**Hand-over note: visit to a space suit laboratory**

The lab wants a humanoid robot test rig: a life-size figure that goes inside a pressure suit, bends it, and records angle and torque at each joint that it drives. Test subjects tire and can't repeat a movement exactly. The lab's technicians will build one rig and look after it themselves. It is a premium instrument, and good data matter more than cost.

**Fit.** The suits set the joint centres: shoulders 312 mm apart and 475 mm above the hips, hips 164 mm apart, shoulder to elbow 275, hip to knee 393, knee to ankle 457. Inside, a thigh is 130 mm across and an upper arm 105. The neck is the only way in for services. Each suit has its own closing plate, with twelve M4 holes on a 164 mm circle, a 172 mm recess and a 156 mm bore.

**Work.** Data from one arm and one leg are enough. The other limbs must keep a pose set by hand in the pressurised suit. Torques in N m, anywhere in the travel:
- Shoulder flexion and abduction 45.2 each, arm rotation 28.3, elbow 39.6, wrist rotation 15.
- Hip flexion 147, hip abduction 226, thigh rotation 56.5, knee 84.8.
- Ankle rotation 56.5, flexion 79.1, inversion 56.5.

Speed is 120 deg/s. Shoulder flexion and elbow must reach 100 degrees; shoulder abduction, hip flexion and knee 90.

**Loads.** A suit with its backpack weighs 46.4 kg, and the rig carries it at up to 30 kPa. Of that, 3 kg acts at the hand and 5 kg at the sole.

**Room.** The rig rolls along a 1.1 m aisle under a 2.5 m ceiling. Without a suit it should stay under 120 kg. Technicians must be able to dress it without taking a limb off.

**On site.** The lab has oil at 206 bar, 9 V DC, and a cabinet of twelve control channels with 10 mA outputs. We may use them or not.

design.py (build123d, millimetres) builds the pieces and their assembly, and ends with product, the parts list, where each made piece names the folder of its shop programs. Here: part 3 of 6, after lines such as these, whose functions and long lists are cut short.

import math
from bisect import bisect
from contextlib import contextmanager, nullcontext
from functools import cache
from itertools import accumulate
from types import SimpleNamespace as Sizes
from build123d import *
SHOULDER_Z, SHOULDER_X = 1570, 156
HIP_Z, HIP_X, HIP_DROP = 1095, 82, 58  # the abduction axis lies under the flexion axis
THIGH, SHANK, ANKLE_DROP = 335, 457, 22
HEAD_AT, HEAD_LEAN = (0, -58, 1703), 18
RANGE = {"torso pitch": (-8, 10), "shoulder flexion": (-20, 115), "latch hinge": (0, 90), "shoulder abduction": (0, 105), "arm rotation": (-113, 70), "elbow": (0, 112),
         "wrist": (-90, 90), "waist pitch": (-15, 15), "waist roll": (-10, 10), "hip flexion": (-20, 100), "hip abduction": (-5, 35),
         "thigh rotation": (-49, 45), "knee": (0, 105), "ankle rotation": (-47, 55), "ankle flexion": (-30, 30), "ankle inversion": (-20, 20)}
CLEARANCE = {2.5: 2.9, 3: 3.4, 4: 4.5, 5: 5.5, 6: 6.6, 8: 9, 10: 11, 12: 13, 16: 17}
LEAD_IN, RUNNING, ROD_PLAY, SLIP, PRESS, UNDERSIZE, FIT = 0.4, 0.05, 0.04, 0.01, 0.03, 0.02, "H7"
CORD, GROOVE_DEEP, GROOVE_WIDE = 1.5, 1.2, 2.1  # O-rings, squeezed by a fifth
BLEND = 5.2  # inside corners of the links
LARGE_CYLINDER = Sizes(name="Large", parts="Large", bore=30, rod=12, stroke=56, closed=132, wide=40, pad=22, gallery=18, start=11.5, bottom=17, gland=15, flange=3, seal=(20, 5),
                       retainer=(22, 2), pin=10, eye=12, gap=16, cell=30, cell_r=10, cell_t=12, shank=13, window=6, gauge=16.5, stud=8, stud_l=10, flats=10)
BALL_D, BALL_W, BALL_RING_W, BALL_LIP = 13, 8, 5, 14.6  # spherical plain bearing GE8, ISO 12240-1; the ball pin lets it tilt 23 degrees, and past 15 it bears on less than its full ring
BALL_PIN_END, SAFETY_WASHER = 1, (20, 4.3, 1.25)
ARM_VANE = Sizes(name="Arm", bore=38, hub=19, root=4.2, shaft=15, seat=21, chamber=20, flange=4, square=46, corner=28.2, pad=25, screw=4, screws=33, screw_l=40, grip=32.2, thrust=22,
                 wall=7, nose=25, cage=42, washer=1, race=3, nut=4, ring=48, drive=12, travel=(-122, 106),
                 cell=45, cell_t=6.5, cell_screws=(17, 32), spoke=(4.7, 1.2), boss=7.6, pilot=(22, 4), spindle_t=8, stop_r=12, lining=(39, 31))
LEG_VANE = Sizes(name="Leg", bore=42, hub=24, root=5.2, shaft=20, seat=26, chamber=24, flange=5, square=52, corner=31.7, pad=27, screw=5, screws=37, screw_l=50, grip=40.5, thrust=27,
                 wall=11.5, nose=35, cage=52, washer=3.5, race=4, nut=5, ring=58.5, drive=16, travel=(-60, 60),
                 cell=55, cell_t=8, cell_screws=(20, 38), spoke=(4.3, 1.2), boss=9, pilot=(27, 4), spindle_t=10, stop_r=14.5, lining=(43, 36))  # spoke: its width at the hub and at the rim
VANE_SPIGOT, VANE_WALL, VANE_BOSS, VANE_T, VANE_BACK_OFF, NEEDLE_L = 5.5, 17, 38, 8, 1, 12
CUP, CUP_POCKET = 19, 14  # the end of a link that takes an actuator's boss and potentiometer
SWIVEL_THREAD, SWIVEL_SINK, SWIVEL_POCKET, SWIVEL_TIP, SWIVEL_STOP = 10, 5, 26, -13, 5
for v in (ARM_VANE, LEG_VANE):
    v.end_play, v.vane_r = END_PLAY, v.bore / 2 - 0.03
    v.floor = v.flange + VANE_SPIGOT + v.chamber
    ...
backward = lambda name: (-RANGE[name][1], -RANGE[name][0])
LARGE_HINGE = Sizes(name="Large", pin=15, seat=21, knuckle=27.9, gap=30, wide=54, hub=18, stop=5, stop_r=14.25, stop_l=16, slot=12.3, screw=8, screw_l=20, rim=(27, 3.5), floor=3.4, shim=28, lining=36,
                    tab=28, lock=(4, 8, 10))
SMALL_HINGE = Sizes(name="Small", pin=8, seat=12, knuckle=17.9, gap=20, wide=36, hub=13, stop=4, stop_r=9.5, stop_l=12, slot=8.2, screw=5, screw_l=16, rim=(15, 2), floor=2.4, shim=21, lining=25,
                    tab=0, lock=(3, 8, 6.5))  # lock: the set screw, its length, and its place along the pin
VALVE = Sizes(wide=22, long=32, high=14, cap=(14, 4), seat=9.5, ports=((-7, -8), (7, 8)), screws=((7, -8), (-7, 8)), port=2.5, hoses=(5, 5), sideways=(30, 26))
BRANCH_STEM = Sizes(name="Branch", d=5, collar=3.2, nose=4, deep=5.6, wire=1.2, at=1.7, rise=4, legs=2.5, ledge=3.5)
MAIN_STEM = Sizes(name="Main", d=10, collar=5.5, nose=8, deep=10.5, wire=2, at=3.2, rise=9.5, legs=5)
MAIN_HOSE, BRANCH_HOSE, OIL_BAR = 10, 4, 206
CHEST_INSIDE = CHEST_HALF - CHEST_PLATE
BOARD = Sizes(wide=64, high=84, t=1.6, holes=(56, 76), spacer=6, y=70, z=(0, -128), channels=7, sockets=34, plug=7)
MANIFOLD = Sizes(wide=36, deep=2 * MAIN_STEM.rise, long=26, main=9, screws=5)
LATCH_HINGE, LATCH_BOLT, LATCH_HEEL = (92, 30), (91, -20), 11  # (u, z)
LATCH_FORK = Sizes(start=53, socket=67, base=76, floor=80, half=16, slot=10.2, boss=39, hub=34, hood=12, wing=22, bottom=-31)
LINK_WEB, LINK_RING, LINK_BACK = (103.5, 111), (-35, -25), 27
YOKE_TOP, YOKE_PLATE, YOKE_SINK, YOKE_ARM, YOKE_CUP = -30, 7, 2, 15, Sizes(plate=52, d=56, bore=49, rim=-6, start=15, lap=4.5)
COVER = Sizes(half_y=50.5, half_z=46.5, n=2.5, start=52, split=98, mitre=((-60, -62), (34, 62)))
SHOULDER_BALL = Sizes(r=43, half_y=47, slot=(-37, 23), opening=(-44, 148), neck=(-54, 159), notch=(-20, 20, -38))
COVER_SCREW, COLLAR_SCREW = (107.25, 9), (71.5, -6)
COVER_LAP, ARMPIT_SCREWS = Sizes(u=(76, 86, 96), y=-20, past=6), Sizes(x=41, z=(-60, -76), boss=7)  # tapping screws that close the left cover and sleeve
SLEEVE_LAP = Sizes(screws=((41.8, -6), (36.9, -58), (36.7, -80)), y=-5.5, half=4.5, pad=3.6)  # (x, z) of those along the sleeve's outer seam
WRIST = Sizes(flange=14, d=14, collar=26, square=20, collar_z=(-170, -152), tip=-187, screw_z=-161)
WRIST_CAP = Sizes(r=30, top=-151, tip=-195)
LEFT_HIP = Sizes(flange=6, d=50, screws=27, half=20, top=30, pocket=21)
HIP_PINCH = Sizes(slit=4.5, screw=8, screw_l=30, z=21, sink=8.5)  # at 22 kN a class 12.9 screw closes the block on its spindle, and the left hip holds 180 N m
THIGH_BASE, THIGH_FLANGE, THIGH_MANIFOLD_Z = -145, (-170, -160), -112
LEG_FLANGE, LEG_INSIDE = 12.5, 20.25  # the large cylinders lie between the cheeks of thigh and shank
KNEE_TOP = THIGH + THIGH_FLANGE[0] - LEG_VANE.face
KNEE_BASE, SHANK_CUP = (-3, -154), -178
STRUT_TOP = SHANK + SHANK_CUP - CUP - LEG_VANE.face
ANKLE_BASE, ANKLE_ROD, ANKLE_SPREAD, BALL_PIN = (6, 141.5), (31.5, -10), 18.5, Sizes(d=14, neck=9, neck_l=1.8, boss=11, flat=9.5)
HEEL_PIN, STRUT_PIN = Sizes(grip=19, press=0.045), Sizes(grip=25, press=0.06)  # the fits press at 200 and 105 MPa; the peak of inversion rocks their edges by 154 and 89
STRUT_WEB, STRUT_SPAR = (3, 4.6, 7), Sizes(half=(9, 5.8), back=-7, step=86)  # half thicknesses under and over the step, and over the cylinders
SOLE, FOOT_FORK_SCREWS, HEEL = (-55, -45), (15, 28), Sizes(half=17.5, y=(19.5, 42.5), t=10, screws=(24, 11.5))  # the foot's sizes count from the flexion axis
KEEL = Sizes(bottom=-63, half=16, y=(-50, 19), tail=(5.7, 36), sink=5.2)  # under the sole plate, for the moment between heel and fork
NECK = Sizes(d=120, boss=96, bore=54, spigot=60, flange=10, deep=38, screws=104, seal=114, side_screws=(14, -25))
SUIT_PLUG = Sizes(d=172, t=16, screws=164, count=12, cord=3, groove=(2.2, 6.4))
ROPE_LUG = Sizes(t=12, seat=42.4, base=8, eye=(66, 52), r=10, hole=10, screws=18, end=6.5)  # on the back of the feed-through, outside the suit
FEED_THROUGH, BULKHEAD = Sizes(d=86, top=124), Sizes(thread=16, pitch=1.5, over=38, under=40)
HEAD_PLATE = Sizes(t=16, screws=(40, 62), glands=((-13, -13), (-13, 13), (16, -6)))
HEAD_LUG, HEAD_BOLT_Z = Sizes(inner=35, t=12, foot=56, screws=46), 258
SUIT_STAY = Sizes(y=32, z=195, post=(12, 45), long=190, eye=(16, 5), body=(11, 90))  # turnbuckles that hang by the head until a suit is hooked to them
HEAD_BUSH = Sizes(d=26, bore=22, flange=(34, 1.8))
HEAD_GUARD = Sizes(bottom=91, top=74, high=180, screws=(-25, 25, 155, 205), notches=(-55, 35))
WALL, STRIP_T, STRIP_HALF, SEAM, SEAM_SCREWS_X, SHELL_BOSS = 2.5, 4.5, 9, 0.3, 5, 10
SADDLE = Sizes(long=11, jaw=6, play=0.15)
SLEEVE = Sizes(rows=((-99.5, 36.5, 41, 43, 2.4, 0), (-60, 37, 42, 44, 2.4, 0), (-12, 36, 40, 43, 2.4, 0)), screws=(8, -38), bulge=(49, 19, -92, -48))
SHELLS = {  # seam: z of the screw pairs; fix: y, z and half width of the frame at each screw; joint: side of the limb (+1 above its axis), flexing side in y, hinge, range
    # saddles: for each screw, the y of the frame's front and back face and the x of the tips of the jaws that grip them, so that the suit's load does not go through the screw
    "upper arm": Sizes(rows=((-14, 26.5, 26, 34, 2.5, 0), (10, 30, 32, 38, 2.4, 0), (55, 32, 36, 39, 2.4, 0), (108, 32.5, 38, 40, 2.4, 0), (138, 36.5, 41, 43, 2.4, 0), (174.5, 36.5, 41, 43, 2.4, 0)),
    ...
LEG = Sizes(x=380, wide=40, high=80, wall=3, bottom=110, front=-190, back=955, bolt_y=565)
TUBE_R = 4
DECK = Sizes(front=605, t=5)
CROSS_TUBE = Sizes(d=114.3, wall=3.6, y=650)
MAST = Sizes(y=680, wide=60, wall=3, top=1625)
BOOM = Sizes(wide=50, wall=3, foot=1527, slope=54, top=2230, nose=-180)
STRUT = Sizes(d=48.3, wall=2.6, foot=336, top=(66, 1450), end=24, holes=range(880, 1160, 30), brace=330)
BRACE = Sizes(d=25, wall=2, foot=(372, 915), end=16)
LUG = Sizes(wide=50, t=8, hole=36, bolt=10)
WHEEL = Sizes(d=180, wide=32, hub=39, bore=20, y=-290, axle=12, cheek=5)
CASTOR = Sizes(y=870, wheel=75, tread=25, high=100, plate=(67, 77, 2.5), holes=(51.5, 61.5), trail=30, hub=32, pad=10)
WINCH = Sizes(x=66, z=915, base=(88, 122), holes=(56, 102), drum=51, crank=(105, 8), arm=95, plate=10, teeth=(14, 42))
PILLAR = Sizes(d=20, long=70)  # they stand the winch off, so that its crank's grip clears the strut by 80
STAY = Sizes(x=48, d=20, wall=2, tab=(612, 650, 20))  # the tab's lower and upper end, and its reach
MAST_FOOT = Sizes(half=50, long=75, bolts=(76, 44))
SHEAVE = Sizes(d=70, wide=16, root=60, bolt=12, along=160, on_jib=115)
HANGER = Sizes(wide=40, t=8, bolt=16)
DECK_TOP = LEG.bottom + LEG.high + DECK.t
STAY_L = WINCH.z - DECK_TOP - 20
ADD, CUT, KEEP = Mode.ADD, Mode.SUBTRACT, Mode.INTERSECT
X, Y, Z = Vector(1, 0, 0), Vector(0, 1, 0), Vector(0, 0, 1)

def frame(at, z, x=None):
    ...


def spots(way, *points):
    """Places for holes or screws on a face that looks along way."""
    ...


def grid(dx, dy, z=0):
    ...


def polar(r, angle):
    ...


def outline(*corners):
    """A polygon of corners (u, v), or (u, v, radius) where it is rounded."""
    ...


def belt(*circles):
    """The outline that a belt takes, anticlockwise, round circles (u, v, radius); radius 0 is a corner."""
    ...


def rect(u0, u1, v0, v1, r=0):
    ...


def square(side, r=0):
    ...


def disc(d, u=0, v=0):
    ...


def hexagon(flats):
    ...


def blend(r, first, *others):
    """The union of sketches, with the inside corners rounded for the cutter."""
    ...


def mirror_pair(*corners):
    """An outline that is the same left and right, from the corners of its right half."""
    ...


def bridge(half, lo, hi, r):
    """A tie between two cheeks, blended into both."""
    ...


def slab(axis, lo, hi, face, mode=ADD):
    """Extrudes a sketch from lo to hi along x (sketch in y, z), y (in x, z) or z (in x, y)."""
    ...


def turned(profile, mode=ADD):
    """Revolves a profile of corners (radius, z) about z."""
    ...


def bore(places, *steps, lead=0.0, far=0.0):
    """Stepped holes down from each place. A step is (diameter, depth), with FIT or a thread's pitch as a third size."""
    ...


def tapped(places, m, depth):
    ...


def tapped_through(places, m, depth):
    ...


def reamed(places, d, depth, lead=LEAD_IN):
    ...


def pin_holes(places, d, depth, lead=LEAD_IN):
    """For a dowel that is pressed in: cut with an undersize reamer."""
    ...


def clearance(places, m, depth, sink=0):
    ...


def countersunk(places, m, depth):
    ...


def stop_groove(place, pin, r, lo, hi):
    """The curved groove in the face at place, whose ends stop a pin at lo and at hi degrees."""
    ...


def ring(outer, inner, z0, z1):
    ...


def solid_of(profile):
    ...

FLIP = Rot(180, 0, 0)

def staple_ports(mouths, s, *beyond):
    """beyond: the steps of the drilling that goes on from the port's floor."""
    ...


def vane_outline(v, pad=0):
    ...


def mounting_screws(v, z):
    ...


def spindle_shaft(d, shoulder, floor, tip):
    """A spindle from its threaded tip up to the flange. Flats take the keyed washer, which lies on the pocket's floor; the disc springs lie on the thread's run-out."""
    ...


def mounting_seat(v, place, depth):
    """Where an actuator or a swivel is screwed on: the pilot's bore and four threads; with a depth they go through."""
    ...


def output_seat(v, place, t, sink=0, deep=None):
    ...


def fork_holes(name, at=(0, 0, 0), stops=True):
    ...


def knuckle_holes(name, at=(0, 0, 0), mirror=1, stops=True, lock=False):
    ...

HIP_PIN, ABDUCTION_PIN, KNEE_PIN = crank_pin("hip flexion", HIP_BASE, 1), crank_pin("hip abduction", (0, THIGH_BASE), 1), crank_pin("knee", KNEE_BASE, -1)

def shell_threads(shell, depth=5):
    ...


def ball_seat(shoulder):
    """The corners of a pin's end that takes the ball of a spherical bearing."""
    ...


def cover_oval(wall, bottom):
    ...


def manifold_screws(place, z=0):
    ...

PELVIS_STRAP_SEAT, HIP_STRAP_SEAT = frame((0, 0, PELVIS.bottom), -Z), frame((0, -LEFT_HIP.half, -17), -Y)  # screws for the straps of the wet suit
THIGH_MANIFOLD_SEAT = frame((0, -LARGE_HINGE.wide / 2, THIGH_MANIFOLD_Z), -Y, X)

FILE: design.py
def make_hip_block():
    """The right hip's two knuckles, each with a crank; about the flexion axis."""
    h, half, eye = LARGE_HINGE, LARGE_HINGE.knuckle / 2, LARGE_CYLINDER.cell_r
    low_pin, waist = (ABDUCTION_PIN[0], ABDUCTION_PIN[1] - HIP_DROP), -39
    with BuildPart() as part:
        slab("x", -half, half, blend(BLEND, belt((0, 0, h.hub), (*HIP_PIN, eye), (-half + 3, waist + 3, 0)), rect(-half, half, waist, 0)))
        slab("y", -half, half, blend(BLEND, belt((0, -HIP_DROP, h.hub), (*low_pin, eye)), rect(-half, half, -HIP_DROP, waist + 4)))
        slab("y", -40, 40, rect(-h.slot / 2, h.slot / 2, HIP_PIN[1] - eye - 3.7, 30, 3.2), CUT)
        slab("x", -40, 50, rect(-h.slot / 2, h.slot / 2, -90, 10.5 - HIP_DROP, 3.2), CUT)
        knuckle_holes("hip flexion", stops=False, lock=True)
        knuckle_holes("hip abduction", (0, 0, -HIP_DROP), stops=False, lock=True)
        pin_holes([frame((half, *HIP_PIN), X), frame((low_pin[0], half, low_pin[1]), Y)], LARGE_CYLINDER.pin, h.knuckle)
    return part.part


HIP_NUT_SEAT = LEFT_HIP.pocket - 2 * LEFT_HIP.half - LEFT_HIP.flange - 1  # from the pelvis, on the spindle
HIP_PINCH_MOUTH = frame((0, LEFT_HIP.half, HIP_PINCH.z), Y)


def make_hip_spindle():
    """The left hip's fixed pivot: z = 0 on the pelvis, the nut toward -z."""
    v, t, pilot = LEG_VANE, LEFT_HIP.flange, (ARM_VANE.shaft - 0.04) / 2
    with BuildPart() as part:
        spindle_shaft(v.shaft, -t, HIP_NUT_SEAT, HIP_NUT_SEAT - 18.5)
        turned([(0, -t), (LEFT_HIP.d / 2, -t), (LEFT_HIP.d / 2, 0), (pilot, 0), (pilot, 6 - LEAD_IN), (pilot - LEAD_IN, 6), (0, 6)])
        countersunk([Pos(p) * FLIP for p in grid(LEFT_HIP.screws, LEFT_HIP.screws, -t)], 5, t)
        pin_holes([Pos(k * v.stop_r, 0) for k in (-1, 1)], SWIVEL_STOP, t, lead=0)
    return part.part


def make_left_hip_block():
    h, half, side, pinch = LARGE_HINGE, LARGE_HINGE.knuckle / 2, LEFT_HIP.half, HIP_PINCH
    with BuildPart() as part:
        slab("x", -side, side, mirror_pair((half, -HIP_DROP - h.hub), (half, -30, BLEND), (side, -22), (side, LEFT_HIP.top, 4)))
        slab("y", -side, side, belt((0, -HIP_DROP, h.hub), (side, -30, 0), (side, LEFT_HIP.top, 0), (-side, LEFT_HIP.top, 0), (-side, -30, 0)), KEEP)
        bore(spots(X, (side, 0, 0)), (SWIVEL_POCKET, LEFT_HIP.pocket), lead=LEAD_IN)
        reamed(spots(-X, (-side, 0, 0)), LEG_VANE.shaft, 2 * side - LEFT_HIP.pocket)
        for k in (-1, 1):
            stop_groove(frame((-side, 0, 0), -X, Z * k), SWIVEL_STOP, LEG_VANE.stop_r, *backward("hip flexion"))
        slab("z", LEG_VANE.shaft / 2 - 1, LEFT_HIP.top, rect(-side, side, -pinch.slit / 2, pinch.slit / 2), CUT)
        clearance([HIP_PINCH_MOUTH], pinch.screw, side - pinch.slit / 2, sink=pinch.sink)
        tapped_through(spots(-Y, (0, -side, pinch.z)), pinch.screw, side - pinch.slit / 2)
        knuckle_holes("hip abduction", (0, 0, -HIP_DROP), mirror=-1)
        tapped([HIP_STRAP_SEAT], 4, 6.6)
    return part.part


THIGH_SEAT = frame((0, 0, THIGH_FLANGE[0]), -Z, Y)
KNEE_OUTPUT = frame((0, 0, KNEE_TOP), -Z, Y)
SHANK_SEAT = frame((0, 0, SHANK_CUP - CUP), -Z, Y)
STRUT_OUTPUT = frame((0, 0, STRUT_TOP), -Z, Y)


def cheek_gap(floor):
    """The room between the cheeks of thigh and shank: the knuckle at the top, then the cylinder."""
    return mirror_pair((LEG_INSIDE, floor, BLEND), (LEG_INSIDE, -32, BLEND), (LARGE_HINGE.gap / 2, -22), (LARGE_HINGE.gap / 2, 30))


def make_thigh_frame():
    h, v, (bottom, floor) = LARGE_HINGE, LEG_VANE, THIGH_FLANGE
    with BuildPart() as part:
        slab("y", -h.wide / 2, h.wide / 2, blend(BLEND, disc(2 * h.hub), rect(-16, 16, floor, 0), rect(-v.square / 2, v.square / 2, bottom, floor)))
        slab("x", -30, 30, cheek_gap(floor), CUT)
        slab("x", -16, -11, bridge(LEG_INSIDE, -66, -45, BLEND))
        slab("z", bottom, floor + BLEND, square(100) - mirror_pair((18, -27), (26, -19), (26, 19), (18, 27)), CUT)
        reamed([THIGH_SEAT], VANE_BOSS, floor - bottom + BLEND)  # it runs out through the cheeks' blends
        tapped([THIGH_SEAT * p for p in mounting_screws(v, 0)], v.screw, floor - bottom + 2)
        fork_holes("hip abduction")
        pin_holes(spots(Y, (0, h.wide / 2, THIGH_BASE)), LARGE_CYLINDER.pin, h.wide)
        tapped_through(manifold_screws(THIGH_MANIFOLD_SEAT), 4, h.wide / 2 - LEG_INSIDE)
        shell_threads(SHELLS["thigh"], 4.9)
    return part.part


def make_knee_knuckle(side):
    """As at the elbow: a slotted crank on the right (-1), solid on the left."""
    h, half, under = LARGE_HINGE, LARGE_HINGE.knuckle / 2, KNEE_TOP - LEG_FLANGE
    with BuildPart() as part:
        crank = belt((0, 0, h.hub), (0, under - 20, 0), (*KNEE_PIN, LARGE_CYLINDER.cell_r))
        slab("x", -half, half, blend(BLEND + 1, crank if side < 0 else disc(2 * h.hub), rect(-h.hub, h.hub, 0, under)))
        if side < 0:
            slab("y", -40, 40, rect(-h.slot / 2, h.slot / 2, -40, 12, 3.2), CUT)
            pin_holes(spots(X, (half, *KNEE_PIN)), LARGE_CYLINDER.pin, h.knuckle)
        slab("z", under, KNEE_TOP, disc(LEG_VANE.cell))
        output_seat(LEG_VANE, KNEE_OUTPUT, LEG_FLANGE)
        knuckle_holes("knee", stops=side > 0, lock=side < 0)
        shell_threads(SHELLS["knee"])
    return part.part


def make_shank_frame():
    h, v, bottom = LARGE_HINGE, LEG_VANE, SHANK_CUP - CUP
    with BuildPart() as part:
        slab("x", -h.wide / 2, h.wide / 2, blend(BLEND, rect(-h.hub, h.hub, SHANK_CUP, 0), disc(2 * h.hub), rect(-v.square / 2, v.square / 2, bottom, SHANK_CUP)))
        slab("y", -30, 30, cheek_gap(SHANK_CUP), CUT)
        slab("y", h.hub - 4, h.hub, bridge(LEG_INSIDE, -64, -43, BLEND))
        slab("z", bottom, SHANK_CUP + BLEND, square(100) - mirror_pair((19, -26), (27, -18), (27, 18), (19, 26)), CUT)
        mounting_seat(v, SHANK_SEAT, 0)
        fork_holes("knee")
        pin_holes(spots(X, (h.wide / 2, *KNEE_BASE)), LARGE_CYLINDER.pin, h.wide)
        for k, wall in enumerate((h.wide / 2 - LEG_INSIDE, (h.wide - VANE_BOSS) / 2 + 0.1)):
            tapped_through([shell_screws(SHELLS["shank"], side)[k] * Pos(0, 0, -3.5) for side in (-1, 1)], 3, wall)
    return part.part


def make_ankle_strut():
    """A web between the two ankle cylinders, which ends in the fork of the flexion axis. A spar along its front carries the ankle's twist."""
    h, hub, under, (base_y, base_z), boss = SMALL_HINGE, SMALL_HINGE.hub - 0.6, STRUT_TOP - LEG_FLANGE, ANKLE_BASE, STRUT_PIN.grip / 2
    (thin, thick, column), (broad, narrow), step, r = STRUT_WEB, STRUT_SPAR.half, STRUT_SPAR.step, BLEND - 1
    cheek = (disc(2 * hub) & outline((-20, -20), (6, -20), (12, 0), (12, 20), (-20, 20))).face()  # relieved behind, where the rod eyes pass with the toes up
    with BuildPart() as part:
        slab("y", -30, 30, mirror_pair((h.wide / 2, -20), (h.wide / 2, 43), (thin, 46, r), (thin, step, r), (thick, step + 4), (thick, base_z - 15, r), (column, base_z - 11),
                                       (column, under - 10, r), (14, under - 10), (14, under)))
        slab("y", -30, STRUT_SPAR.back, mirror_pair((h.wide / 2, 43), (broad, 46, r), (broad, step), (narrow, step + 5, r), (narrow, base_z - 15, r), (column, base_z - 11)))
        slab("y", -30, 30, rect(-h.gap / 2, h.gap / 2, -30, 20, BLEND), CUT)
        slab("x", -30, 30, blend(BLEND, cheek, outline((-hub, 0), (8, 0), (8, 48), (22, 74), (22, base_z - 20), (14, base_z + 12), (14, under), (-14, under), (-14, base_z), (-24, base_z - 20), (-24, 46), (-hub, 24))), KEEP)
        slab("x", -boss, boss, (disc(2 * BALL_PIN.boss, *ANKLE_BASE) & rect(-30, 30, base_z - BALL_PIN.flat, under)).face())  # flat below, where the cutter passes along the ramp
        slab("z", under, STRUT_TOP, mirror_pair((16, -26), (26, -12), (26, 12), (16, 26)))
        output_seat(LEG_VANE, STRUT_OUTPUT, LEG_FLANGE)
        fork_holes("ankle flexion")
        reamed(spots(X, (boss, base_y, base_z)), BALL_PIN.d, STRUT_PIN.grip)
        shell_threads(SHELLS["ankle"])
    return part.part


def ball_pin_ends():
    return [turn * Pos(0, 0, ANKLE_SPREAD + BALL_W / 2 + BALL_PIN_END) for turn in (FLIP, Pos())]


def make_ball_pin(fit):
    """Pressed into strut or heel; each end carries the ball of a spherical bearing, and a screw and washer that keep it on."""
    shoulder, grip = ANKLE_SPREAD - BALL_W / 2, fit.grip / 2
    half = [((BALL_PIN.d + fit.press) / 2, grip - LEAD_IN), (BALL_PIN.d / 2 - 0.1, grip), (BALL_PIN.neck / 2, shoulder - BALL_PIN.neck_l), (BALL_PIN.neck / 2, shoulder), *ball_seat(shoulder)]
    with BuildPart() as part:
        turned([(radius, -z) for radius, z in reversed(half)] + half)
        tapped(ball_pin_ends(), 4, 5.7)
    return part.part


def make_ankle_cross():
    h, half = SMALL_HINGE, SMALL_HINGE.knuckle / 2
    with BuildPart() as part:
        slab("x", -half, half, disc(2 * h.hub))
        slab("y", -half, half, disc(2 * h.hub, 0, -ANKLE_DROP))
        slab("z", -ANKLE_DROP, 0, square(h.knuckle))
        knuckle_holes("ankle flexion", lock=True)
        knuckle_holes("ankle inversion", (0, 0, -ANKLE_DROP), lock=True)
    return part.part


def foot_screws(z):
    return [Pos(p) * FLIP for p in grid(*FOOT_FORK_SCREWS, z)]


def heel_screws(z):
    return [Pos(x, sum(HEEL.y) / 2 + y, z) * FLIP for x, y, _ in grid(*HEEL.screws)]


def make_foot_fork():
    h, floor = SMALL_HINGE, SOLE[1] + 6.5
    with BuildPart() as part:
        slab("y", -h.wide / 2, h.wide / 2, belt((0, -ANKLE_DROP, h.hub), (-16, SOLE[1], 0), (16, SOLE[1], 0)))
        slab("x", -20, 20, rect(-h.gap / 2, h.gap / 2, floor, 20, 3.2), CUT)
        fork_holes("ankle inversion", (0, 0, -ANKLE_DROP))
        tapped(foot_screws(SOLE[1]), 5, 7.8)
    return part.part


def make_heel_post():
    """Its wide foot takes the roll of the two cylinders."""
    half, (front, back), top = HEEL_PIN.grip / 2, HEEL.y, SOLE[1] + HEEL.t
    with BuildPart() as part:
        slab("y", front, back, mirror_pair((HEEL.half, SOLE[1]), (HEEL.half, top), (half, top, BLEND - 1), (half, ANKLE_ROD[1] + BALL_PIN.boss)))
        slab("x", -HEEL.half, HEEL.half, belt((*ANKLE_ROD, BALL_PIN.boss), (front, top + BLEND, 0), (front, SOLE[1], 0), (back, SOLE[1], 0)), KEEP)
        reamed(spots(X, (half, *ANKLE_ROD)), BALL_PIN.d, HEEL_PIN.grip)
        tapped(heel_screws(SOLE[1]), 5, 6.6)
    return part.part


def make_sole_plate():
    (front, back), (tail, end) = KEEL.y, KEEL.tail
    with BuildPart() as part:
        slab("z", *SOLE, mirror_pair((20, -70, 10), (20, 26), (18, HEEL.y[1] + 0.5, 5.5)))
        slab("z", KEEL.bottom, SOLE[0], mirror_pair((KEEL.half, front, 10), (KEEL.half, back, 3), (tail, back, BLEND), (tail, end, 5)))
        clearance(foot_screws(KEEL.bottom), 5, SOLE[1] - KEEL.bottom, sink=KEEL.sink)
        countersunk(heel_screws(SOLE[0]), 5, SOLE[1] - SOLE[0])
        shell_threads(SHELLS["foot"])
    return part.part


def manifold_ports(end):
    """Pressure and return run straight through, along y."""
    return spots(Y * end, *((k * MANIFOLD.main, end * MANIFOLD.long / 2, MANIFOLD.deep / 2) for k in (-1, 1)))


def manifold_branches():
    return [frame((k * MANIFOLD.wide / 2, 0, MANIFOLD.deep / 2), X * k) for k in (-1, 1)]


def make_manifold():
    m, b = MANIFOLD, BRANCH_STEM
    with BuildPart() as part:
        slab("z", 0, m.deep, rect(-m.wide / 2, m.wide / 2, -m.long / 2, m.long / 2, 1))
        for side in (-1, 1):
            slab("z", m.deep / 2 + b.rise, m.deep, rect(*sorted((side * (m.wide / 2 - b.ledge), side * m.wide)), -b.d - 1, b.d + 1, 3.2), CUT)
        staple_ports(manifold_ports(1), MAIN_STEM, (MAIN_HOSE / 2, m.long))
        staple_ports(manifold_ports(-1), MAIN_STEM)
        staple_ports(manifold_branches(), b, (b.nose - 0.1, b.deep + 0.7), (VALVE.port, m.wide / 2 - m.main))
        clearance(manifold_screws(Pos(), m.deep), 4, m.deep)
    return part.part


# ======== Neck and head
def neck_screws(z):
    return [Pos(*polar(NECK.screws / 2, angle), z) for angle in range(0, 360, 60)]


def make_neck_piece():
    n = NECK
    with BuildPart() as part:
        turned([(n.bore / 2 + 1, -n.deep), (n.boss / 2 - 4, -n.deep), (n.boss / 2, -n.flange), (n.d / 2 - 2, -n.flange), (n.d / 2, 2 - n.flange), (n.d / 2, 0), (n.spigot / 2 + LEAD_IN, 0), (n.spigot / 2, -LEAD_IN),
                (n.spigot / 2, -4.2), (n.bore / 2, -4.2), (n.bore / 2, 1 - n.deep)])
        for side in (-1, 1):  # flats between the side plates
            slab("z", -n.deep, -n.flange, rect(*sorted((side * CHEST_INSIDE, side * 70)), -70, 70), CUT)
            tapped(spots(X * side, *((side * CHEST_INSIDE, k * n.side_screws[0], n.side_screws[1]) for k in (-1, 1))), 6, 8.6)
        tapped_through(neck_screws(0), 6, n.flange + 12)
    return part.part


def make_suit_plug():
    """The plate that closes a suit's neck ring belongs to that suit. It fits over this plug like a lid, and has a bore of 156 that passes the head plate.
    The O-ring in the rim seals it on the suit's side of its twelve M4 screws, whose threads are blind"""
    p, bore_r, (low, high) = SUIT_PLUG, NECK.spigot / 2, SUIT_PLUG.groove
    r, root = (p.d - 0.1) / 2, p.d / 2 - 0.8 * p.cord
    with BuildPart() as part:
        turned([(bore_r, 0), (r - LEAD_IN, 0), (r, LEAD_IN), (r, low), (root, low), (root, high), (r, high), (r, p.t - 1.4), (r - 0.5, p.t), (bore_r + LEAD_IN, p.t), (bore_r, p.t - LEAD_IN)])
        slab("z", p.t - GROOVE_DEEP, p.t, disc(NECK.seal + CORD + GROOVE_WIDE) - disc(NECK.seal + CORD - GROOVE_WIDE), CUT)  # seals to the feed-through, outside its screws
        clearance(neck_screws(p.t), 6, p.t)
        tapped([Pos(*polar(p.screws / 2, k * 360 / p.count), p.t) for k in range(p.count)], 4, 6)
    return part.part


def rope_lug_screws(y):
    return spots(Y, *((0, y, ROPE_LUG.eye[1] + k * ROPE_LUG.screws) for k in (-1, 1)))


def make_rope_lug():
    """A suit covers the eye at mid-back. The rope is then led over the jib's sheave and hooked in here, where it sets the pitch, and bears the robot when the head bolt is drawn."""
    g, (y, z) = ROPE_LUG, ROPE_LUG.eye
    with BuildPart() as part:
        slab("x", -g.t / 2, g.t / 2, blend(2.7, belt((y, z, g.r), (g.seat, z + g.r, 0), (g.seat, z - g.r, 0)), rect(g.seat, g.seat + g.base, z - g.screws - g.end, z + g.screws + g.end)))
        bore(spots(X, (g.t / 2, y, z)), (g.hole, g.t), lead=1, far=1)
        clearance([place * FLIP for place in rope_lug_screws(g.seat)], 6, g.base)
    return part.part


def head_plate_screws(z):
    return [Pos(p) for p in grid(*HEAD_PLATE.screws, z)]


def make_feed_through():
    n, r, spigot, top, under = NECK, FEED_THROUGH.d / 2, (NECK.spigot - RUNNING) / 2, FEED_THROUGH.top, SUIT_PLUG.t
    with BuildPart() as part:
        turned([(n.bore / 2, -4), (spigot - LEAD_IN, -4), (spigot, LEAD_IN - 4), (spigot, under), (n.d / 2, under), (n.d / 2, under + n.flange), (r, under + n.flange), (r, top), (spigot, top),
                (spigot, top + 4 - LEAD_IN), (spigot - LEAD_IN, top + 4), (n.bore / 2, top + 4)])
        clearance([p * FLIP for p in neck_screws(under)], 6, n.flange)
        tapped(head_plate_screws(top), 5, 9.6)
        half = ROPE_LUG.screws + ROPE_LUG.end + 0.1  # the ends of the flat take the lug's shear
        slab("y", ROPE_LUG.seat, r, rect(-r, r, ROPE_LUG.eye[1] - half, ROPE_LUG.eye[1] + half), CUT)
        tapped(rope_lug_screws(ROPE_LUG.seat), 6, 8.6)
    return part.part


def head_lug_screws(x, z):
    return [Pos(x, k * HEAD_LUG.screws, z) * FLIP for k in (-1, 1)]


HEAD_LUG_X, HEAD_TOP = HEAD_LUG.inner + HEAD_LUG.t / 2, FEED_THROUGH.top + HEAD_PLATE.t


def make_head_plate():
    """All lines part here, at sealed bulkhead couplings."""
    low, seat = FEED_THROUGH.top, NECK.spigot / 2
    with BuildPart() as part:
        turned([(0, low + 4.2), (seat, low + 4.2), (seat, low + GROOVE_WIDE), (seat + GROOVE_DEEP, low + GROOVE_WIDE), (seat + GROOVE_DEEP, low),
                (guard_radius(low) - WALL - 0.02, low), (guard_radius(HEAD_TOP) - WALL - 0.02, HEAD_TOP), (0, HEAD_TOP)])
        bore([Pos(x, y, HEAD_TOP) for x, y in HEAD_PLATE.glands], (BULKHEAD.thread, HEAD_PLATE.t - 4.2, BULKHEAD.pitch))
        clearance(head_plate_screws(HEAD_TOP), 5, HEAD_PLATE.t)
        clearance(head_lug_screws(-HEAD_LUG_X, low) + head_lug_screws(HEAD_LUG_X, low), 6, HEAD_PLATE.t)
        tapped([place * Pos(0, 0, -1.2) for place in guard_screws()], 3, 7.4)
    return part.part


def make_head_lug():
    """Standing on z = 0."""
    half, foot, eye = HEAD_LUG.t / 2, HEAD_LUG.foot, HEAD_BOLT_Z - HEAD_TOP
    with BuildPart() as part:
        slab("x", -half, half, belt((0, eye, 22), (-foot, 18, 0), (-foot, 0, 0), (foot, 0, 0), (foot, 18, 0)))
        slab("x", -half, half, outline((-34, 16, 8), (34, 16, 8), (0, eye - 20, 8)), CUT)
        reamed(spots(X, (half, 0, eye)), HEAD_BUSH.d, HEAD_LUG.t)
        tapped(head_lug_screws(0, 0), 6, 14.6)
        tapped_through(spots(X, (half, SUIT_STAY.y, SUIT_STAY.z - HEAD_TOP)), 6, HEAD_LUG.t)
    return part.part


def make_stay_post():
    d, long = SUIT_STAY.post
    with BuildPart() as part:
        slab("z", 0, long, disc(d))
        clearance([Pos(0, 0, long)], 6, long)
    return part.part


def make_turnbuckle():
    """Its upper eye lies on z = 0, and it hangs along x."""
    s, (eye, t), (body, long) = SUIT_STAY, SUIT_STAY.eye, SUIT_STAY.body
    with BuildPart() as part:
        for x, hole in ((0, CLEARANCE[6]), (s.long, eye - 6)):
            slab("z", 0, t, disc(eye, x) - disc(hole, x))
        slab("x", eye / 2 - 2, s.long - eye / 2 + 2, disc(t - 0.2, 0, t / 2))
        slab("x", (s.long - long) / 2, (s.long + long) / 2, Pos(0, t / 2) * hexagon(body - 1))
        slab("z", -body, body, rect((s.long - long) / 2 + 10, (s.long + long) / 2 - 10, -3, 3) - rect(0, s.long, 0.1 - t / 2, t / 2 - 0.1), CUT)
    return part.part


def make_head_bush():
    """Pressed into a lug from the inside; its flange runs on the hanger."""
    r, inside, (flange, t) = (HEAD_BUSH.d + 2 * PRESS) / 2, HEAD_BUSH.bore / 2, HEAD_BUSH.flange
    return solid_of([(inside, -t), (flange / 2, -t), (flange / 2, 0), (r, 0), (r, HEAD_LUG.t - LEAD_IN), (r - LEAD_IN, HEAD_LUG.t), (inside, HEAD_LUG.t)])


HEAD_SLEEVE_L = HEAD_BUSH.flange[1] + HEAD_LUG.t + 0.4


def make_head_sleeve():
    """The head bolt clamps it against the hanger, and the torso turns on it."""
    r, inside = (HEAD_BUSH.bore - 0.1) / 2, HANGER.bolt / 2 + 0.1
    return solid_of([(inside, 0), (r - LEAD_IN, 0), (r, LEAD_IN), (r, HEAD_SLEEVE_L), (inside, HEAD_SLEEVE_L)])


def make_amplifier_board():
    with BuildPart() as part:
        slab("z", 0, BOARD.t, rect(-BOARD.wide / 2, BOARD.wide / 2, -BOARD.high / 2, BOARD.high / 2))
        bore([Pos(p) for p in grid(*BOARD.holes, BOARD.t)], (3.2, BOARD.t))
    return part.part


# ======== Shells: printed in halves, with a strip behind the front seam
def superellipse(half, depth, n):
    """One half of a full-shouldered oval, as 13 evenly spaced points from (half, 0) to (-half, 0)."""
    turns = [k * math.pi / 200 for k in range(201)]
    fine = [(half * math.copysign(abs(math.cos(t)) ** (2 / n), math.cos(t)), depth * abs(math.sin(t)) ** (2 / n) * (0 < t < 3.14)) for t in turns]
    run = [0, *accumulate(math.dist(a, b) for a, b in zip(fine, fine[1:]))]
    steps = [(bisect(run, s := run[-1] * k / 12) - 1, s) for k in range(1, 12)]
    between = [tuple(a + (b - a) * (s - run[i]) / (run[i + 1] - run[i]) for a, b in zip(fine[i], fine[i + 1])) for i, s in steps]
    return [fine[0], *between, fine[-1]], run[-1] / 12


def half_oval(z, half, depth, n, mid=0):
    points, step = superellipse(half, depth, n)
    ways = [Vector(0, math.copysign(step, depth) * way, 0) for way in (1, -1)]
    return Edge.make_spline([Vector(u, mid + v, z) for u, v in points], ways, parameters=list(range(13)), scale=False)


def oval(z, half, front, back, n, mid):
    return Wire([half_oval(z, half, back, n, mid), half_oval(z, half, -front, n, mid)])


@cache
def evened(rows):
    """Rows at even steps, on curves that pass through the given ones and never overshoot them."""
    steps = [math.hypot(b[0] - a[0], abs(b[2] - b[5] - a[2] + a[5])) for a, b in zip(rows, rows[1:])]
    rates = [[(q - p) / h for p, q in zip(a, b)] for a, b, h in zip(rows, rows[1:], steps)]
    slopes = [rates[0], *([2 * p * q / (p + q) if p * q > 0 else 0 for p, q in zip(a, b)] for a, b in zip(rates, rates[1:])), rates[-1]]
    out, count = [], round(sum(steps) / 9) + 1
    for i in range(count):
        s, k = i * sum(steps) / (count - 1), 0
        while k < len(steps) - 1 and s > steps[k]:
            s, k = s - steps[k], k + 1
        t, h = s / steps[k], steps[k]
        out.append([(1 + 2 * t) * (1 - t) ** 2 * a + t * (1 - t) ** 2 * h * p + t * t * (3 - 2 * t) * b + t * t * (t - 1) * h * q for a, b, p, q in zip(rows[k], rows[k + 1], slopes[k], slopes[k + 1])])
    return out

@cache
def skin(rows, wall=0.0):
    """The solid through the rows; with a wall, the room inside it, which runs out past both ends."""
    rows, sections = evened(rows), []
    for k, (z, half, front, back, n, mid) in enumerate(rows):
        a, b = rows[max(k - 1, 0)], rows[min(k + 1, len(rows) - 1)]
        inset = lambda i, shift: wall * math.hypot(1, (b[i] - a[i] + shift * (b[5] - a[5])) / (b[0] - a[0]))
        past = 0.2 * bool(wall) * ((k == len(rows) - 1) - (k == 0))
        sections.append(oval(z + past, half - inset(1, 0), front - inset(2, -1), back - inset(3, 1), n, mid))
    return Solid.make_loft(sections)


def seam_screws(shell):
    """The seats of the screw pairs beside the front seam."""
    rows, way, places = evened(shell.rows), Vector(getattr(shell, "way", -Y)).normalized(), []
    for z in shell.seam:
        k = bisect([row[0] for row in rows], z)
        _, half, front, _, n, mid = (a + (b - a) * (z - rows[k - 1][0]) / (rows[k][0] - rows[k - 1][0]) for a, b in zip(rows[k - 1], rows[k]))
        y = mid - front * (1 - (SEAM_SCREWS_X / half) ** n) ** (1 / n)
        places += [frame(Vector(side * SEAM_SCREWS_X, y, z) - way * 0.6, way) for side in (-1, 1)]
    return places


def tapping_holes(seats, pilot):
    """For 2.2 tapping screws: the pilots, or the seats of their heads."""
    if pilot:
        bore(seats, (1.8, 12))
    else:
        bore([place * Pos(0, 0, 4) for place in seats], (4.8, 4), (2.6, 9))


def shell_screws(shell, side):
    """The seats of the screws that hold a half to its frame; each stands on 3.5 of boss."""
    return spots(X * side, *((side * (half + 3.5), y, z) for y, z, half in shell.fix))


def beyond_joint(shell, inset=0.0):
    """Seen from the side, what a shell leaves free so that the joint can be bent right up; with inset, also the wall of its bevel."""
    along, flexing, _, joint = shell.joint
    half_range = RANGE[joint][1] / 2 + 1
    u, v = polar(400, half_range)
    lift = 1 + inset / math.cos(math.radians(half_range))
    far_side = [(0, -along * 100)] if inset else [(-flexing * 100, -along * 100), (-flexing * 100, along * lift)]
    return outline((0, along * lift), (flexing * u, along * (v + lift)), (flexing * u, -along * 100), *far_side)


def saddle(y, half, front, back, tip):
    """Seen from above: a block from the wall to the frame, with a jaw behind the frame and, if its front face is given, one before it."""
    jaw = lambda face, side: [(half, face + side * SADDLE.play), (tip, face + side * SADDLE.play), (tip, face + side * SADDLE.jaw), (80, face + side * SADDLE.jaw)]
    before = jaw(front, -1) if front else [(half, y - SHELL_BOSS / 2), (80, y - SHELL_BOSS / 2)]
    return outline(*before, *reversed(jaw(back, 1)))


@cache
def shell_half(name):
    """The half on +x."""
    shell = SHELLS[name]
    with BuildPart() as room:
        add(skin(shell.rows, WALL))
        if hasattr(shell, "floor"):
            slab("z", shell.rows[0][0] - 5, shell.rows[0][0] + WALL, square(500), CUT)
        for (y, z, half), grip in zip(shell.fix, getattr(shell, "saddles", (None, None))):
            slab("x", half, 80, disc(SHELL_BOSS, y, z), CUT)
            if grip:
                slab("z", z - SADDLE.long / 2, z + SADDLE.long / 2, saddle(y, half, *grip), CUT)
        if hasattr(shell, "cradle"):  # round the corners of the wrist's housing
            z, seat = shell.fix[-1][1], offset(vane_outline(ARM_VANE, ARM_VANE.pad), SADDLE.play, mode=Mode.PRIVATE)
            slab("z", z - SADDLE.long / 2, z + SADDLE.long / 2, (rect(shell.cradle, 80, -80, 80) - Rot(0, 0, 90) * seat).face(), CUT)
        if hasattr(shell, "ledge"):  # jaws over and under the sole plate take the boot's load off the screws
            start, front, back, t = shell.ledge
            slab("x", start, 80, rect(front, back, shell.rows[0][0], SOLE[1] + t), CUT)
            slab("x", 0, shell.fix[0][2], rect(front, back, SOLE[0] - 0.2, SOLE[1] + 0.2))
        if hasattr(shell, "joint"):
            slab("x", -100, 100, (beyond_joint(shell, WALL) - disc(2 * shell.joint[2].hub + 35)).faces().sort_by(SortBy.AREA)[-1], CUT)
    with BuildPart() as part:
        add(skin(shell.rows))
        slab("x", -100, SEAM / 2, square(600), CUT)
        if hasattr(shell, "joint"):  # the upper shell ends in a round ear, which the lower one clears
            along, _, hinge, _ = shell.joint
            slab("x", -5, 100, (beyond_joint(shell) - disc(2 * hinge.hub + 1)).face() if along > 0 else beyond_joint(shell), CUT)
            if along < 0:
                slab("x", -5, 100, disc(2 * hinge.hub + 4), CUT)
            else:  # a hex key reaches the clamp of a posed joint
                slab("x", -5, 100, disc(hinge.screw + 1), CUT)
        if hasattr(shell, "ledge"):  # and both clamps of the ankle
            slab("x", -5, 100, disc(SMALL_HINGE.screw + 1), CUT)
            slab("y", 0, 100, disc(SMALL_HINGE.screw + 1, 0, -ANKLE_DROP), CUT)
        add(room.part, mode=CUT)
        if hasattr(shell, "slot"):
            slab("y", -60, 0, rect(-5, 5, 0, shell.slot, 4.9), CUT)
        if getattr(shell, "floor", 0):
            slab("z", shell.rows[0][0] - 1, shell.rows[0][0] + WALL + 1, disc(shell.floor), CUT)
        tapping_holes(seam_screws(shell)[1::2], False)
        bore([place * Pos(0, 0, 50) for place in shell_screws(shell, 1)], (6.4, 50), (CLEARANCE[3], 53.6))
    return part.part


@cache
def make_seam_strip(name):
    shell = SHELLS[name]
    past = 3 if hasattr(shell, "way") else 6
    with BuildPart() as part:
        add(skin(shell.rows, WALL + 0.02))
        slab("y", getattr(shell, "strip_end", -300), -10, rect(-STRIP_HALF, STRIP_HALF, min(shell.seam) - past - 3 * hasattr(shell, "way"), max(shell.seam) + past), KEEP)
        add(skin(shell.rows, WALL + STRIP_T), mode=CUT)
        tapping_holes(seam_screws(shell), True)
    return part.part


def mirrored(shape, plane=Plane.YZ):
    with BuildPart() as part:
        add(shape.mirror(plane))
    return part.part


def shoulder_ball(wall):
    half = half_oval(0, SHOULDER_BALL.half_y - wall, SHOULDER_BALL.r - wall, COVER.n)
    return Rot(0, 0, 90) * Solid.revolve(Rot(45, 0, 0) * Face(Wire([half, Edge.make_line(half @ 1, half @ 0)])), 360, Axis.X)


def sleeve_screws(half):
    face = LINK_RING[1] + ARM_VANE.face + YOKE_PLATE if half > 0 else -ARM_VANE.square / 2
    return spots(Y * half, *((k * SLEEVE.screws[0], face + half * 3.5, SLEEVE.screws[1]) for k in (-1, 1)))


def link_sweep(first, last):
    return outline((0, 0), polar(60, first), (70, 70), (-20, 80), polar(60, last))


@cache
def sleeve_half(side):
    """Front (-1) or back (+1) half of the right arm's ball and top, which bulges over the valve in the armpit."""
    reach, half, low, high = SLEEVE.bulge
    with BuildPart() as room:
        add([skin(SLEEVE.rows, WALL), shoulder_ball(WALL)])
        slab("y", WALL - half, half - WALL, outline((15, low - 4), (reach - WALL, low + 8, 6), (reach - WALL, high - WALL, 4), (15, high - WALL)))
        for place in sleeve_screws(side):
            x, y, z = place.position
            slab("y", *sorted((y - side * 3.5, side * 80)), disc(SHELL_BOSS - 1, x, z), CUT)
    with BuildPart() as part:
        add([skin(SLEEVE.rows), shoulder_ball(0)])
        slab("y", -half, half, outline((15, low - 7), (reach, low + 6, 8), (reach, high, 6), (15, high)))
        slab("y", *sorted((-side * 100, side * SEAM / 2)), square(600), CUT)
        add(room.part, mode=CUT)
        slab("y", *SHOULDER_BALL.slot, link_sweep(*SHOULDER_BALL.opening), CUT)  # the link swings through here
        slab("x", 20, reach, rect(*SHOULDER_BALL.notch, 0, 5), CUT)  # and the hoses come in here
        bore([place * Pos(0, 0, 50) for place in sleeve_screws(side)], (6.4, 50), (CLEARANCE[3], 53.6))
    return part.part


def cover_screws(side, collar=False):
    """Seats of the screws of a right shoulder cover's front (-1) or back (+1) half."""
    if collar:
        return spots(Y * side, (-COLLAR_SCREW[0], side * (LATCH_FORK.hub + 3.5), COLLAR_SCREW[1]))
    face = LINK_RING[0] if side < 0 else LINK_BACK
    return spots(Y * side, *((-COVER_SCREW[0], face + side * 3.5, z) for z in (-COVER_SCREW[1], COVER_SCREW[1])))


@cache
def cover_half(side, start, collar=False):
    """Front or back half of the tube over the right shoulder, from u = start out to the ball; the collar stays behind when the latch swings."""
    section = lambda wall: Face(oval(0, COVER.half_y - wall, COVER.half_z - wall, COVER.half_z - wall, COVER.n, 0))
    end = COVER.split - 1 if collar else SHOULDER_X + 40
    with BuildPart() as room:
        slab("x", -end - 1, 1 - start, section(WALL))
        for place in cover_screws(side, collar):
            x, y, z = place.position
            slab("y", *sorted((y - side * 3.5, side * 80)), disc(SHELL_BOSS - 1, x, z), CUT)
    with BuildPart() as part:
        slab("x", -end, -start, section(0))
        slab("y", *sorted((-side * 100, side * SEAM / 2)), square(600), CUT)
        add(room.part, mode=CUT)
        (u0, z0), (u1, z1) = COVER.mitre
        if collar:
            slab("y", -60, 60, rect(-end - 1, 0, LATCH_FORK.hood - 0.5, 60), CUT)
            if side < 0:
                slab("y", -60, 0, disc(6, -LATCH_BOLT[0], LATCH_BOLT[1]), CUT)  # a hex key pushes the latch through this hole
        else:
            slab("y", -60, 60, outline((-SHOULDER_X - u0, z0), (-SHOULDER_X - u1, z1), (-300, z1), (-300, z0)), CUT)
        if start == COVER.split:
            slab("z", 35, 60, rect(-start - 12, 0, -LATCH_FORK.half - 1, LATCH_FORK.half + 1), CUT)
        bore([place * Pos(0, 0, 50) for place in cover_screws(side, collar)], (6.4, 50), (CLEARANCE[3], 53.6))
    return part.part


def make_shell(name, half):
    return shell_half(name) if half > 0 else mirrored(shell_half(name))


def armpit_screws():
    return spots(-Y, *((-ARMPIT_SCREWS.x, 0.6 - SLEEVE.bulge[1], z) for z in ARMPIT_SCREWS.z))


def outer_seam_screws():
    return spots(X, *((x - 0.6, SLEEVE_LAP.y, z) for x, z in SLEEVE_LAP.screws))


def make_sleeve(side, half):
    with BuildPart() as part:
        if side < 0:
            add(sleeve_half(half))
            slab("y", SHOULDER_BALL.slot[0], LINK_RING[1] + 1, link_sweep(*SHOULDER_BALL.neck), CUT)  # for the driven link's wider neck
        else:
            add(mirrored(sleeve_half(half)))
            for z in ARMPIT_SCREWS.z * (half > 0):
                slab("y", WALL + 0.02 - SLEEVE.bulge[1], SLEEVE.bulge[1] - 1, disc(ARMPIT_SCREWS.boss, -ARMPIT_SCREWS.x, z))
            for x, z in SLEEVE_LAP.screws:  # a tongue of the back half laps under a pad in the front half
                seat, front, root = x - SLEEVE_LAP.pad, SLEEVE_LAP.y - SLEEVE_LAP.half, -SLEEVE_LAP.y
                pad = rect(seat + 0.02, x - 1.5, front, -SEAM / 2)
                tongue = outline((seat - STRIP_T, front), (seat, front), (seat, SEAM / 2), (x - 1.5, SEAM / 2), (x - 1.5, root), (seat - STRIP_T, root))
                slab("z", z - SLEEVE_LAP.half, z + SLEEVE_LAP.half, tongue if half > 0 else pad)
            tapping_holes(armpit_screws() + outer_seam_screws(), half > 0)
    return part.part


def lap_screws():
    y, n = COVER_LAP.y, COVER.n
    z = -COVER.half_z * (1 - abs(y / COVER.half_y) ** n) ** (1 / n)
    out = Vector(0, -abs(y) ** (n - 1) / COVER.half_y ** n, -abs(z) ** (n - 1) / COVER.half_z ** n).normalized()
    return [frame(Vector(u, y, z) - out * 0.6, out) for u in COVER_LAP.u]


def make_shoulder_cover(side, half):
    """On the left, a tongue of the back half laps under the front half."""
    if side < 0:
        return cover_half(half, COVER.split)
    lap = COVER_LAP
    with BuildPart() as part:
        add(mirrored(cover_half(half, COVER.start)))
        if half > 0:
            for wall, front, back in ((WALL + 0.02, lap.y - lap.past, 1), (1, 1, 9)):
                band = (cover_oval(wall, -60) & rect(front, back, -60, 0)).face() - cover_oval(WALL + STRIP_T, -60)
                slab("x", lap.u[0] - lap.past, lap.u[-1] + lap.past, band.face())
        tapping_holes(lap_screws(), half > 0)
    return part.part


def make_collar(half):
    return cover_half(half, COVER.start, True)


def make_wrist_cap():
    r, top, tip, half, hub = WRIST_CAP.r, WRIST_CAP.top, WRIST_CAP.tip, WRIST.square / 2, WRIST.collar / 2 + 7
    socket = WRIST.d / 2 + 0.3
    with BuildPart() as part:
        turned([(0, tip), (r, tip, r), (r, top), (r - WALL, top), (r - WALL, top - 12), (hub, top - 12), (hub, top), (socket, top), (socket, WRIST.tip - 1), (0, WRIST.tip - 1)])
        slab("y", -r + 1, -half - 1, disc(SHELL_BOSS + 1, 0, WRIST.screw_z))
        slab("z", WRIST.collar_z[0] - 0.3, top, square(WRIST.square + 0.3, 1), CUT)
        bore(spots(-Y, (0, -r, WRIST.screw_z)), (6.4, r - half - 3.5), (CLEARANCE[3], r - 5))
    return part.part


def guard_radius(z):
    return HEAD_GUARD.bottom + (HEAD_GUARD.top - HEAD_GUARD.bottom) * z / HEAD_GUARD.high


def guard_screws():
    z = FEED_THROUGH.top + HEAD_PLATE.t / 2
    return [Rot(0, 0, angle) * frame((0, 0.5 - guard_radius(z), z), -Y) for angle in HEAD_GUARD.screws]


def make_head_guard(half):
    """In a front (-1) and a back half, which come off while the robot hangs."""
    g = HEAD_GUARD
    with BuildPart() as part:
        turned([(g.bottom - WALL, 0), (g.bottom, 0), (g.top, g.high), (g.top - WALL, g.high)])
        slab("y", *sorted((-half * 100, half * SEAM / 2)), square(600), CUT)
        add([Rot(0, 0, angle) * Solid.make_box(10, 30, 20, Plane((-5, -g.top - 15, g.high - 12))) for angle in g.notches], mode=CUT)
        bore([place * Pos(0, 0, 3) for place in guard_screws() if place.position.Y * half > 0], (6.2, 3), (CLEARANCE[3], 8))
    return part.part


# ======== Crane: a welded frame of sawn tube and laser-cut plate
LEG_INNER = LEG.x - LEG.wide / 2
MAST_FRONT = MAST.y - MAST.wide / 2
BOOM_L = (BOOM.top - BOOM.foot) / math.sin(math.radians(BOOM.slope))
BOOM_PLACE = Pos(0, MAST_FRONT, BOOM.foot) * Rot(90 - BOOM.slope, 0, 0)
JIB_PLACE = Pos((BOOM_PLACE * Pos(0, 0, BOOM_L)).position) * Rot(90, 0, 0)
JIB_L = JIB_PLACE.position.Y - BOOM.nose
HEAD_BOLT = (Pos(HEAD_AT) * Rot(HEAD_LEAN, 0, 0) * Pos(0, 0, HEAD_BOLT_Z)).position
STRUT_Y = MAST_FRONT + STRUT.d / 2
STRUT_L = math.hypot(STRUT.foot - STRUT.top[0], STRUT.top[1] - DECK_TOP - LUG.hole)


def box_tube(wide, high, wall, length, start=0.0, end=0.0):
    """Along z from 0; start and end are the bevels of the saw cuts, about x."""
    rise = lambda angle: high * math.tan(math.radians(angle))
    slab("z", -2 * high, length + 2 * high, rect(-wide / 2, wide / 2, -high / 2, high / 2, TUBE_R) - rect(wall - wide / 2, wide / 2 - wall, wall - high / 2, high / 2 - wall, TUBE_R - wall))
    slab("x", -wide, wide, outline((-high, -rise(start)), (high, rise(start)), (high, length + rise(end)), (-high, length - rise(end))), KEEP)


def make_crane_leg():
    with BuildPart() as part:
        box_tube(LEG.wide, LEG.high, LEG.wall, LEG.back - LEG.front)
        bore(spots(X, (LEG.wide / 2, 0, LEG.back - LEG.bolt_y)), (CLEARANCE[LUG.bolt], LEG.wide))
    return part.part


def make_rear_tube():
    with BuildPart() as part:
        box_tube(LEG.wide, LEG.high, LEG.wall, 2 * LEG_INNER)
    return part.part


def make_cross_tube():
    return ring(CROSS_TUBE.d, CROSS_TUBE.d - 2 * CROSS_TUBE.wall, 0, 2 * LEG_INNER)


def make_mast():
    with BuildPart() as part:
        box_tube(MAST.wide, MAST.wide, MAST.wall, MAST.top - DECK_TOP)
    return part.part


def make_boom():
    with BuildPart() as part:
        box_tube(BOOM.wide, BOOM.wide, BOOM.wall, BOOM_L, BOOM.slope, BOOM.slope / 2)
        bore(spots(X, (BOOM.wide / 2, 0, SHEAVE.along)), (CLEARANCE[SHEAVE.bolt], BOOM.wide))
    return part.part


def make_jib():
    with BuildPart() as part:
        box_tube(BOOM.wide, BOOM.wide, BOOM.wall, JIB_L, -BOOM.slope / 2)
        bore(spots(X, (BOOM.wide / 2, 0, SHEAVE.on_jib)), (CLEARANCE[SHEAVE.bolt], BOOM.wide))
    return part.part


def plate(t, face, holes=(), d=0):
    with BuildPart() as part:
        slab("z", 0, t, face)
        if holes:
            bore([Pos(x, y, t) for x, y, *_ in holes], (d, t))
    return part.part


def make_deck():
    half = LEG.x + LEG.wide / 2 - 6
    return plate(DECK.t, rect(-half, half, DECK.front, LEG.back - 6, 5), mast_foot_bolts(0), CLEARANCE[8])


def mast_foot_bolts(z):
    return [(x, MAST.y + MAST.wide / 2 + MAST_FOOT.long / 2 + y, z) for x, y, _ in grid(*MAST_FOOT.bolts)]


def make_mast_foot():
    """Bolted to the deck, it sets the mast for welding and backs the weld on the side that pulls."""
    back, f = MAST.y + MAST.wide / 2, MAST_FOOT
    return plate(DECK.t, outline((-f.half, back), (f.half, back), (f.half, back + f.long, 8), (-f.half, back + f.long, 8)), mast_foot_bolts(0), CLEARANCE[8])


def make_stay_tab():
    """The suit's supply hose is tied to it."""
    low, high, reach = STAY.tab
    return plate(DECK.t, outline((0, low), (reach - 8, low + 4, 4), (reach, high, 4), (0, high)), [(reach / 2 - 1, high - 9)], 7)


def make_tube_cap():
    return plate(DECK.t, disc(CROSS_TUBE.d - 2 * CROSS_TUBE.wall - 0.1))


def make_lug():
    half = LUG.wide / 2
    return plate(LUG.t, outline((-half, 0), (half, 0), (half, LUG.hole + half, 8), (-half, LUG.hole + half, 8)), [(0, LUG.hole)], CLEARANCE[LUG.bolt])


def make_strut_plate():
    x = STRUT.top[0]
    return plate(LUG.t, belt((-x, 0, LUG.wide / 2), (x, 0, LUG.wide / 2)), [(-x, 0), (x, 0)], CLEARANCE[LUG.bolt])


def make_wheel_cheek():
    """About the axle; its tail is welded to the leg's side."""
    lap, low = LEG.front - WHEEL.y, LEG.bottom - WHEEL.d / 2 + 8
    return plate(WHEEL.cheek, belt((0, 0, 20), (lap + 70, low, 0), (lap + 70, low + LEG.high - 16, 0), (lap, low + LEG.high - 16, 0)), [(0, 0)], WHEEL.axle + 0.3)


def make_castor_pad():
    wide, long, _ = CASTOR.plate
    with BuildPart() as part:
        slab("z", 0, CASTOR.pad, rect(-wide / 2 - 2, wide / 2 + 2, -long / 2 - 2, long / 2 + 2, 6))
        tapped_through([Pos(p) for p in grid(*CASTOR.holes, CASTOR.pad)], 8, CASTOR.pad)
    return part.part


def make_winch_plate():
    wide, long = WINCH.base
    return plate(WINCH.plate, rect(-WINCH.x - MAST.wide / 2 + 10, wide / 2 + 4, -long / 2 - 4, long / 2 + 4, 6))


def make_winch_pillar():
    with BuildPart() as part:
        slab("z", 0, PILLAR.long, disc(PILLAR.d))
        tapped([Pos(0, 0, PILLAR.long)], 8, 9.6)
    return part.part


def make_stay():
    return ring(STAY.d, STAY.d - 2 * STAY.wall, 0, STAY_L)


def make_hanger():
    drop = BOOM.top - HEAD_BOLT.Z
    return plate(HANGER.t, belt((0, 0, HANGER.wide / 2), (drop, 0, HANGER.wide / 2)), [(0, 0)], HANGER.bolt + 0.4)


def make_hanger_spacer():
    return ring(25, HANGER.bolt + 1, 0, BOOM.wide)


def make_sheave():
    r, root, half = SHEAVE.d / 2, SHEAVE.root / 2, SHEAVE.wide / 2
    return solid_of([(8, -half), (r, -half), (r, -5), (root, -2), (root, 2), (r, 5), (r, half), (8, half)])


def make_sheave_bush():
    """The bolt clamps it against the boom; the sheave turns between its flange and a washer."""
    half, bore_r = SHEAVE.wide / 2 + 0.2, CLEARANCE[SHEAVE.bolt] / 2 - 0.4
    return solid_of([(bore_r, -half - 6), (13, -half - 6), (13, -half), (8 - RUNNING / 2, -half), (8 - RUNNING / 2, half - LEAD_IN), (8 - LEAD_IN, half), (bore_r, half)])


def strut_place(side):
    """A strut runs along z from its foot bolt; both of its bolts lie along y."""
    foot, top = Vector(side * STRUT.foot, STRUT_Y, DECK_TOP + LUG.hole), Vector(side * STRUT.top[0], STRUT_Y, STRUT.top[1])
    return frame(foot, top - foot, Y)


def brace_layout(side):
    """A brace lies against its strut, with one bolt through both, and against a lug on the deck's rear corner."""
    foot, strut = Vector(side * BRACE.foot[0], BRACE.foot[1], DECK_TOP + LUG.hole), strut_place(side)
    on_strut, out = (strut * Pos(0, 0, STRUT.brace)).position, Plane(strut).y_dir
    out *= math.copysign(1, out.X * side)
    for _ in range(6):
        top = on_strut + out * (STRUT.d + BRACE.d) / 2
        out = (top - foot).cross(Plane(strut).z_dir).normalized()
        out *= math.copysign(1, out.X * side)
    level = (top - foot).cross(Z).normalized()
    level *= math.copysign(1, level.X * side)
    return Sizes(place=frame(foot, top - foot, level), length=(top - foot).length, top=frame(top, out), foot=frame(foot, level, Z.cross(level)))


def make_strut(side):
    inside = strut_place(side).inverse()
    with BuildPart() as part:
        turned([(STRUT.d / 2 - STRUT.wall, -STRUT.end), (STRUT.d / 2, -STRUT.end), (STRUT.d / 2, STRUT_L + STRUT.end), (STRUT.d / 2 - STRUT.wall, STRUT_L + STRUT.end)])
        bore(spots(X, (STRUT.d / 2, 0, 0), (STRUT.d / 2, 0, STRUT_L)), (CLEARANCE[LUG.bolt], STRUT.d))
        bore([Rot(0, 0, 25 * side) * place for place in spots(X, *((STRUT.d / 2, 0, z) for z in STRUT.holes))], (7, STRUT.d))  # for the ties of the supply bundle
        bore([inside * brace_layout(side).top * Pos(0, 0, -BRACE.d / 2)], (CLEARANCE[LUG.bolt], STRUT.d))
    return part.part


def make_brace(side):
    brace = brace_layout(side)
    with BuildPart() as part:
        turned([(BRACE.d / 2 - BRACE.wall, -BRACE.end), (BRACE.d / 2, -BRACE.end), (BRACE.d / 2, brace.length + BRACE.end), (BRACE.d / 2 - BRACE.wall, brace.length + BRACE.end)])
        bore([brace.place.inverse() * end * Pos(0, 0, BRACE.d / 2) for end in (brace.foot, brace.top)], (CLEARANCE[LUG.bolt], BRACE.d))
    return part.part
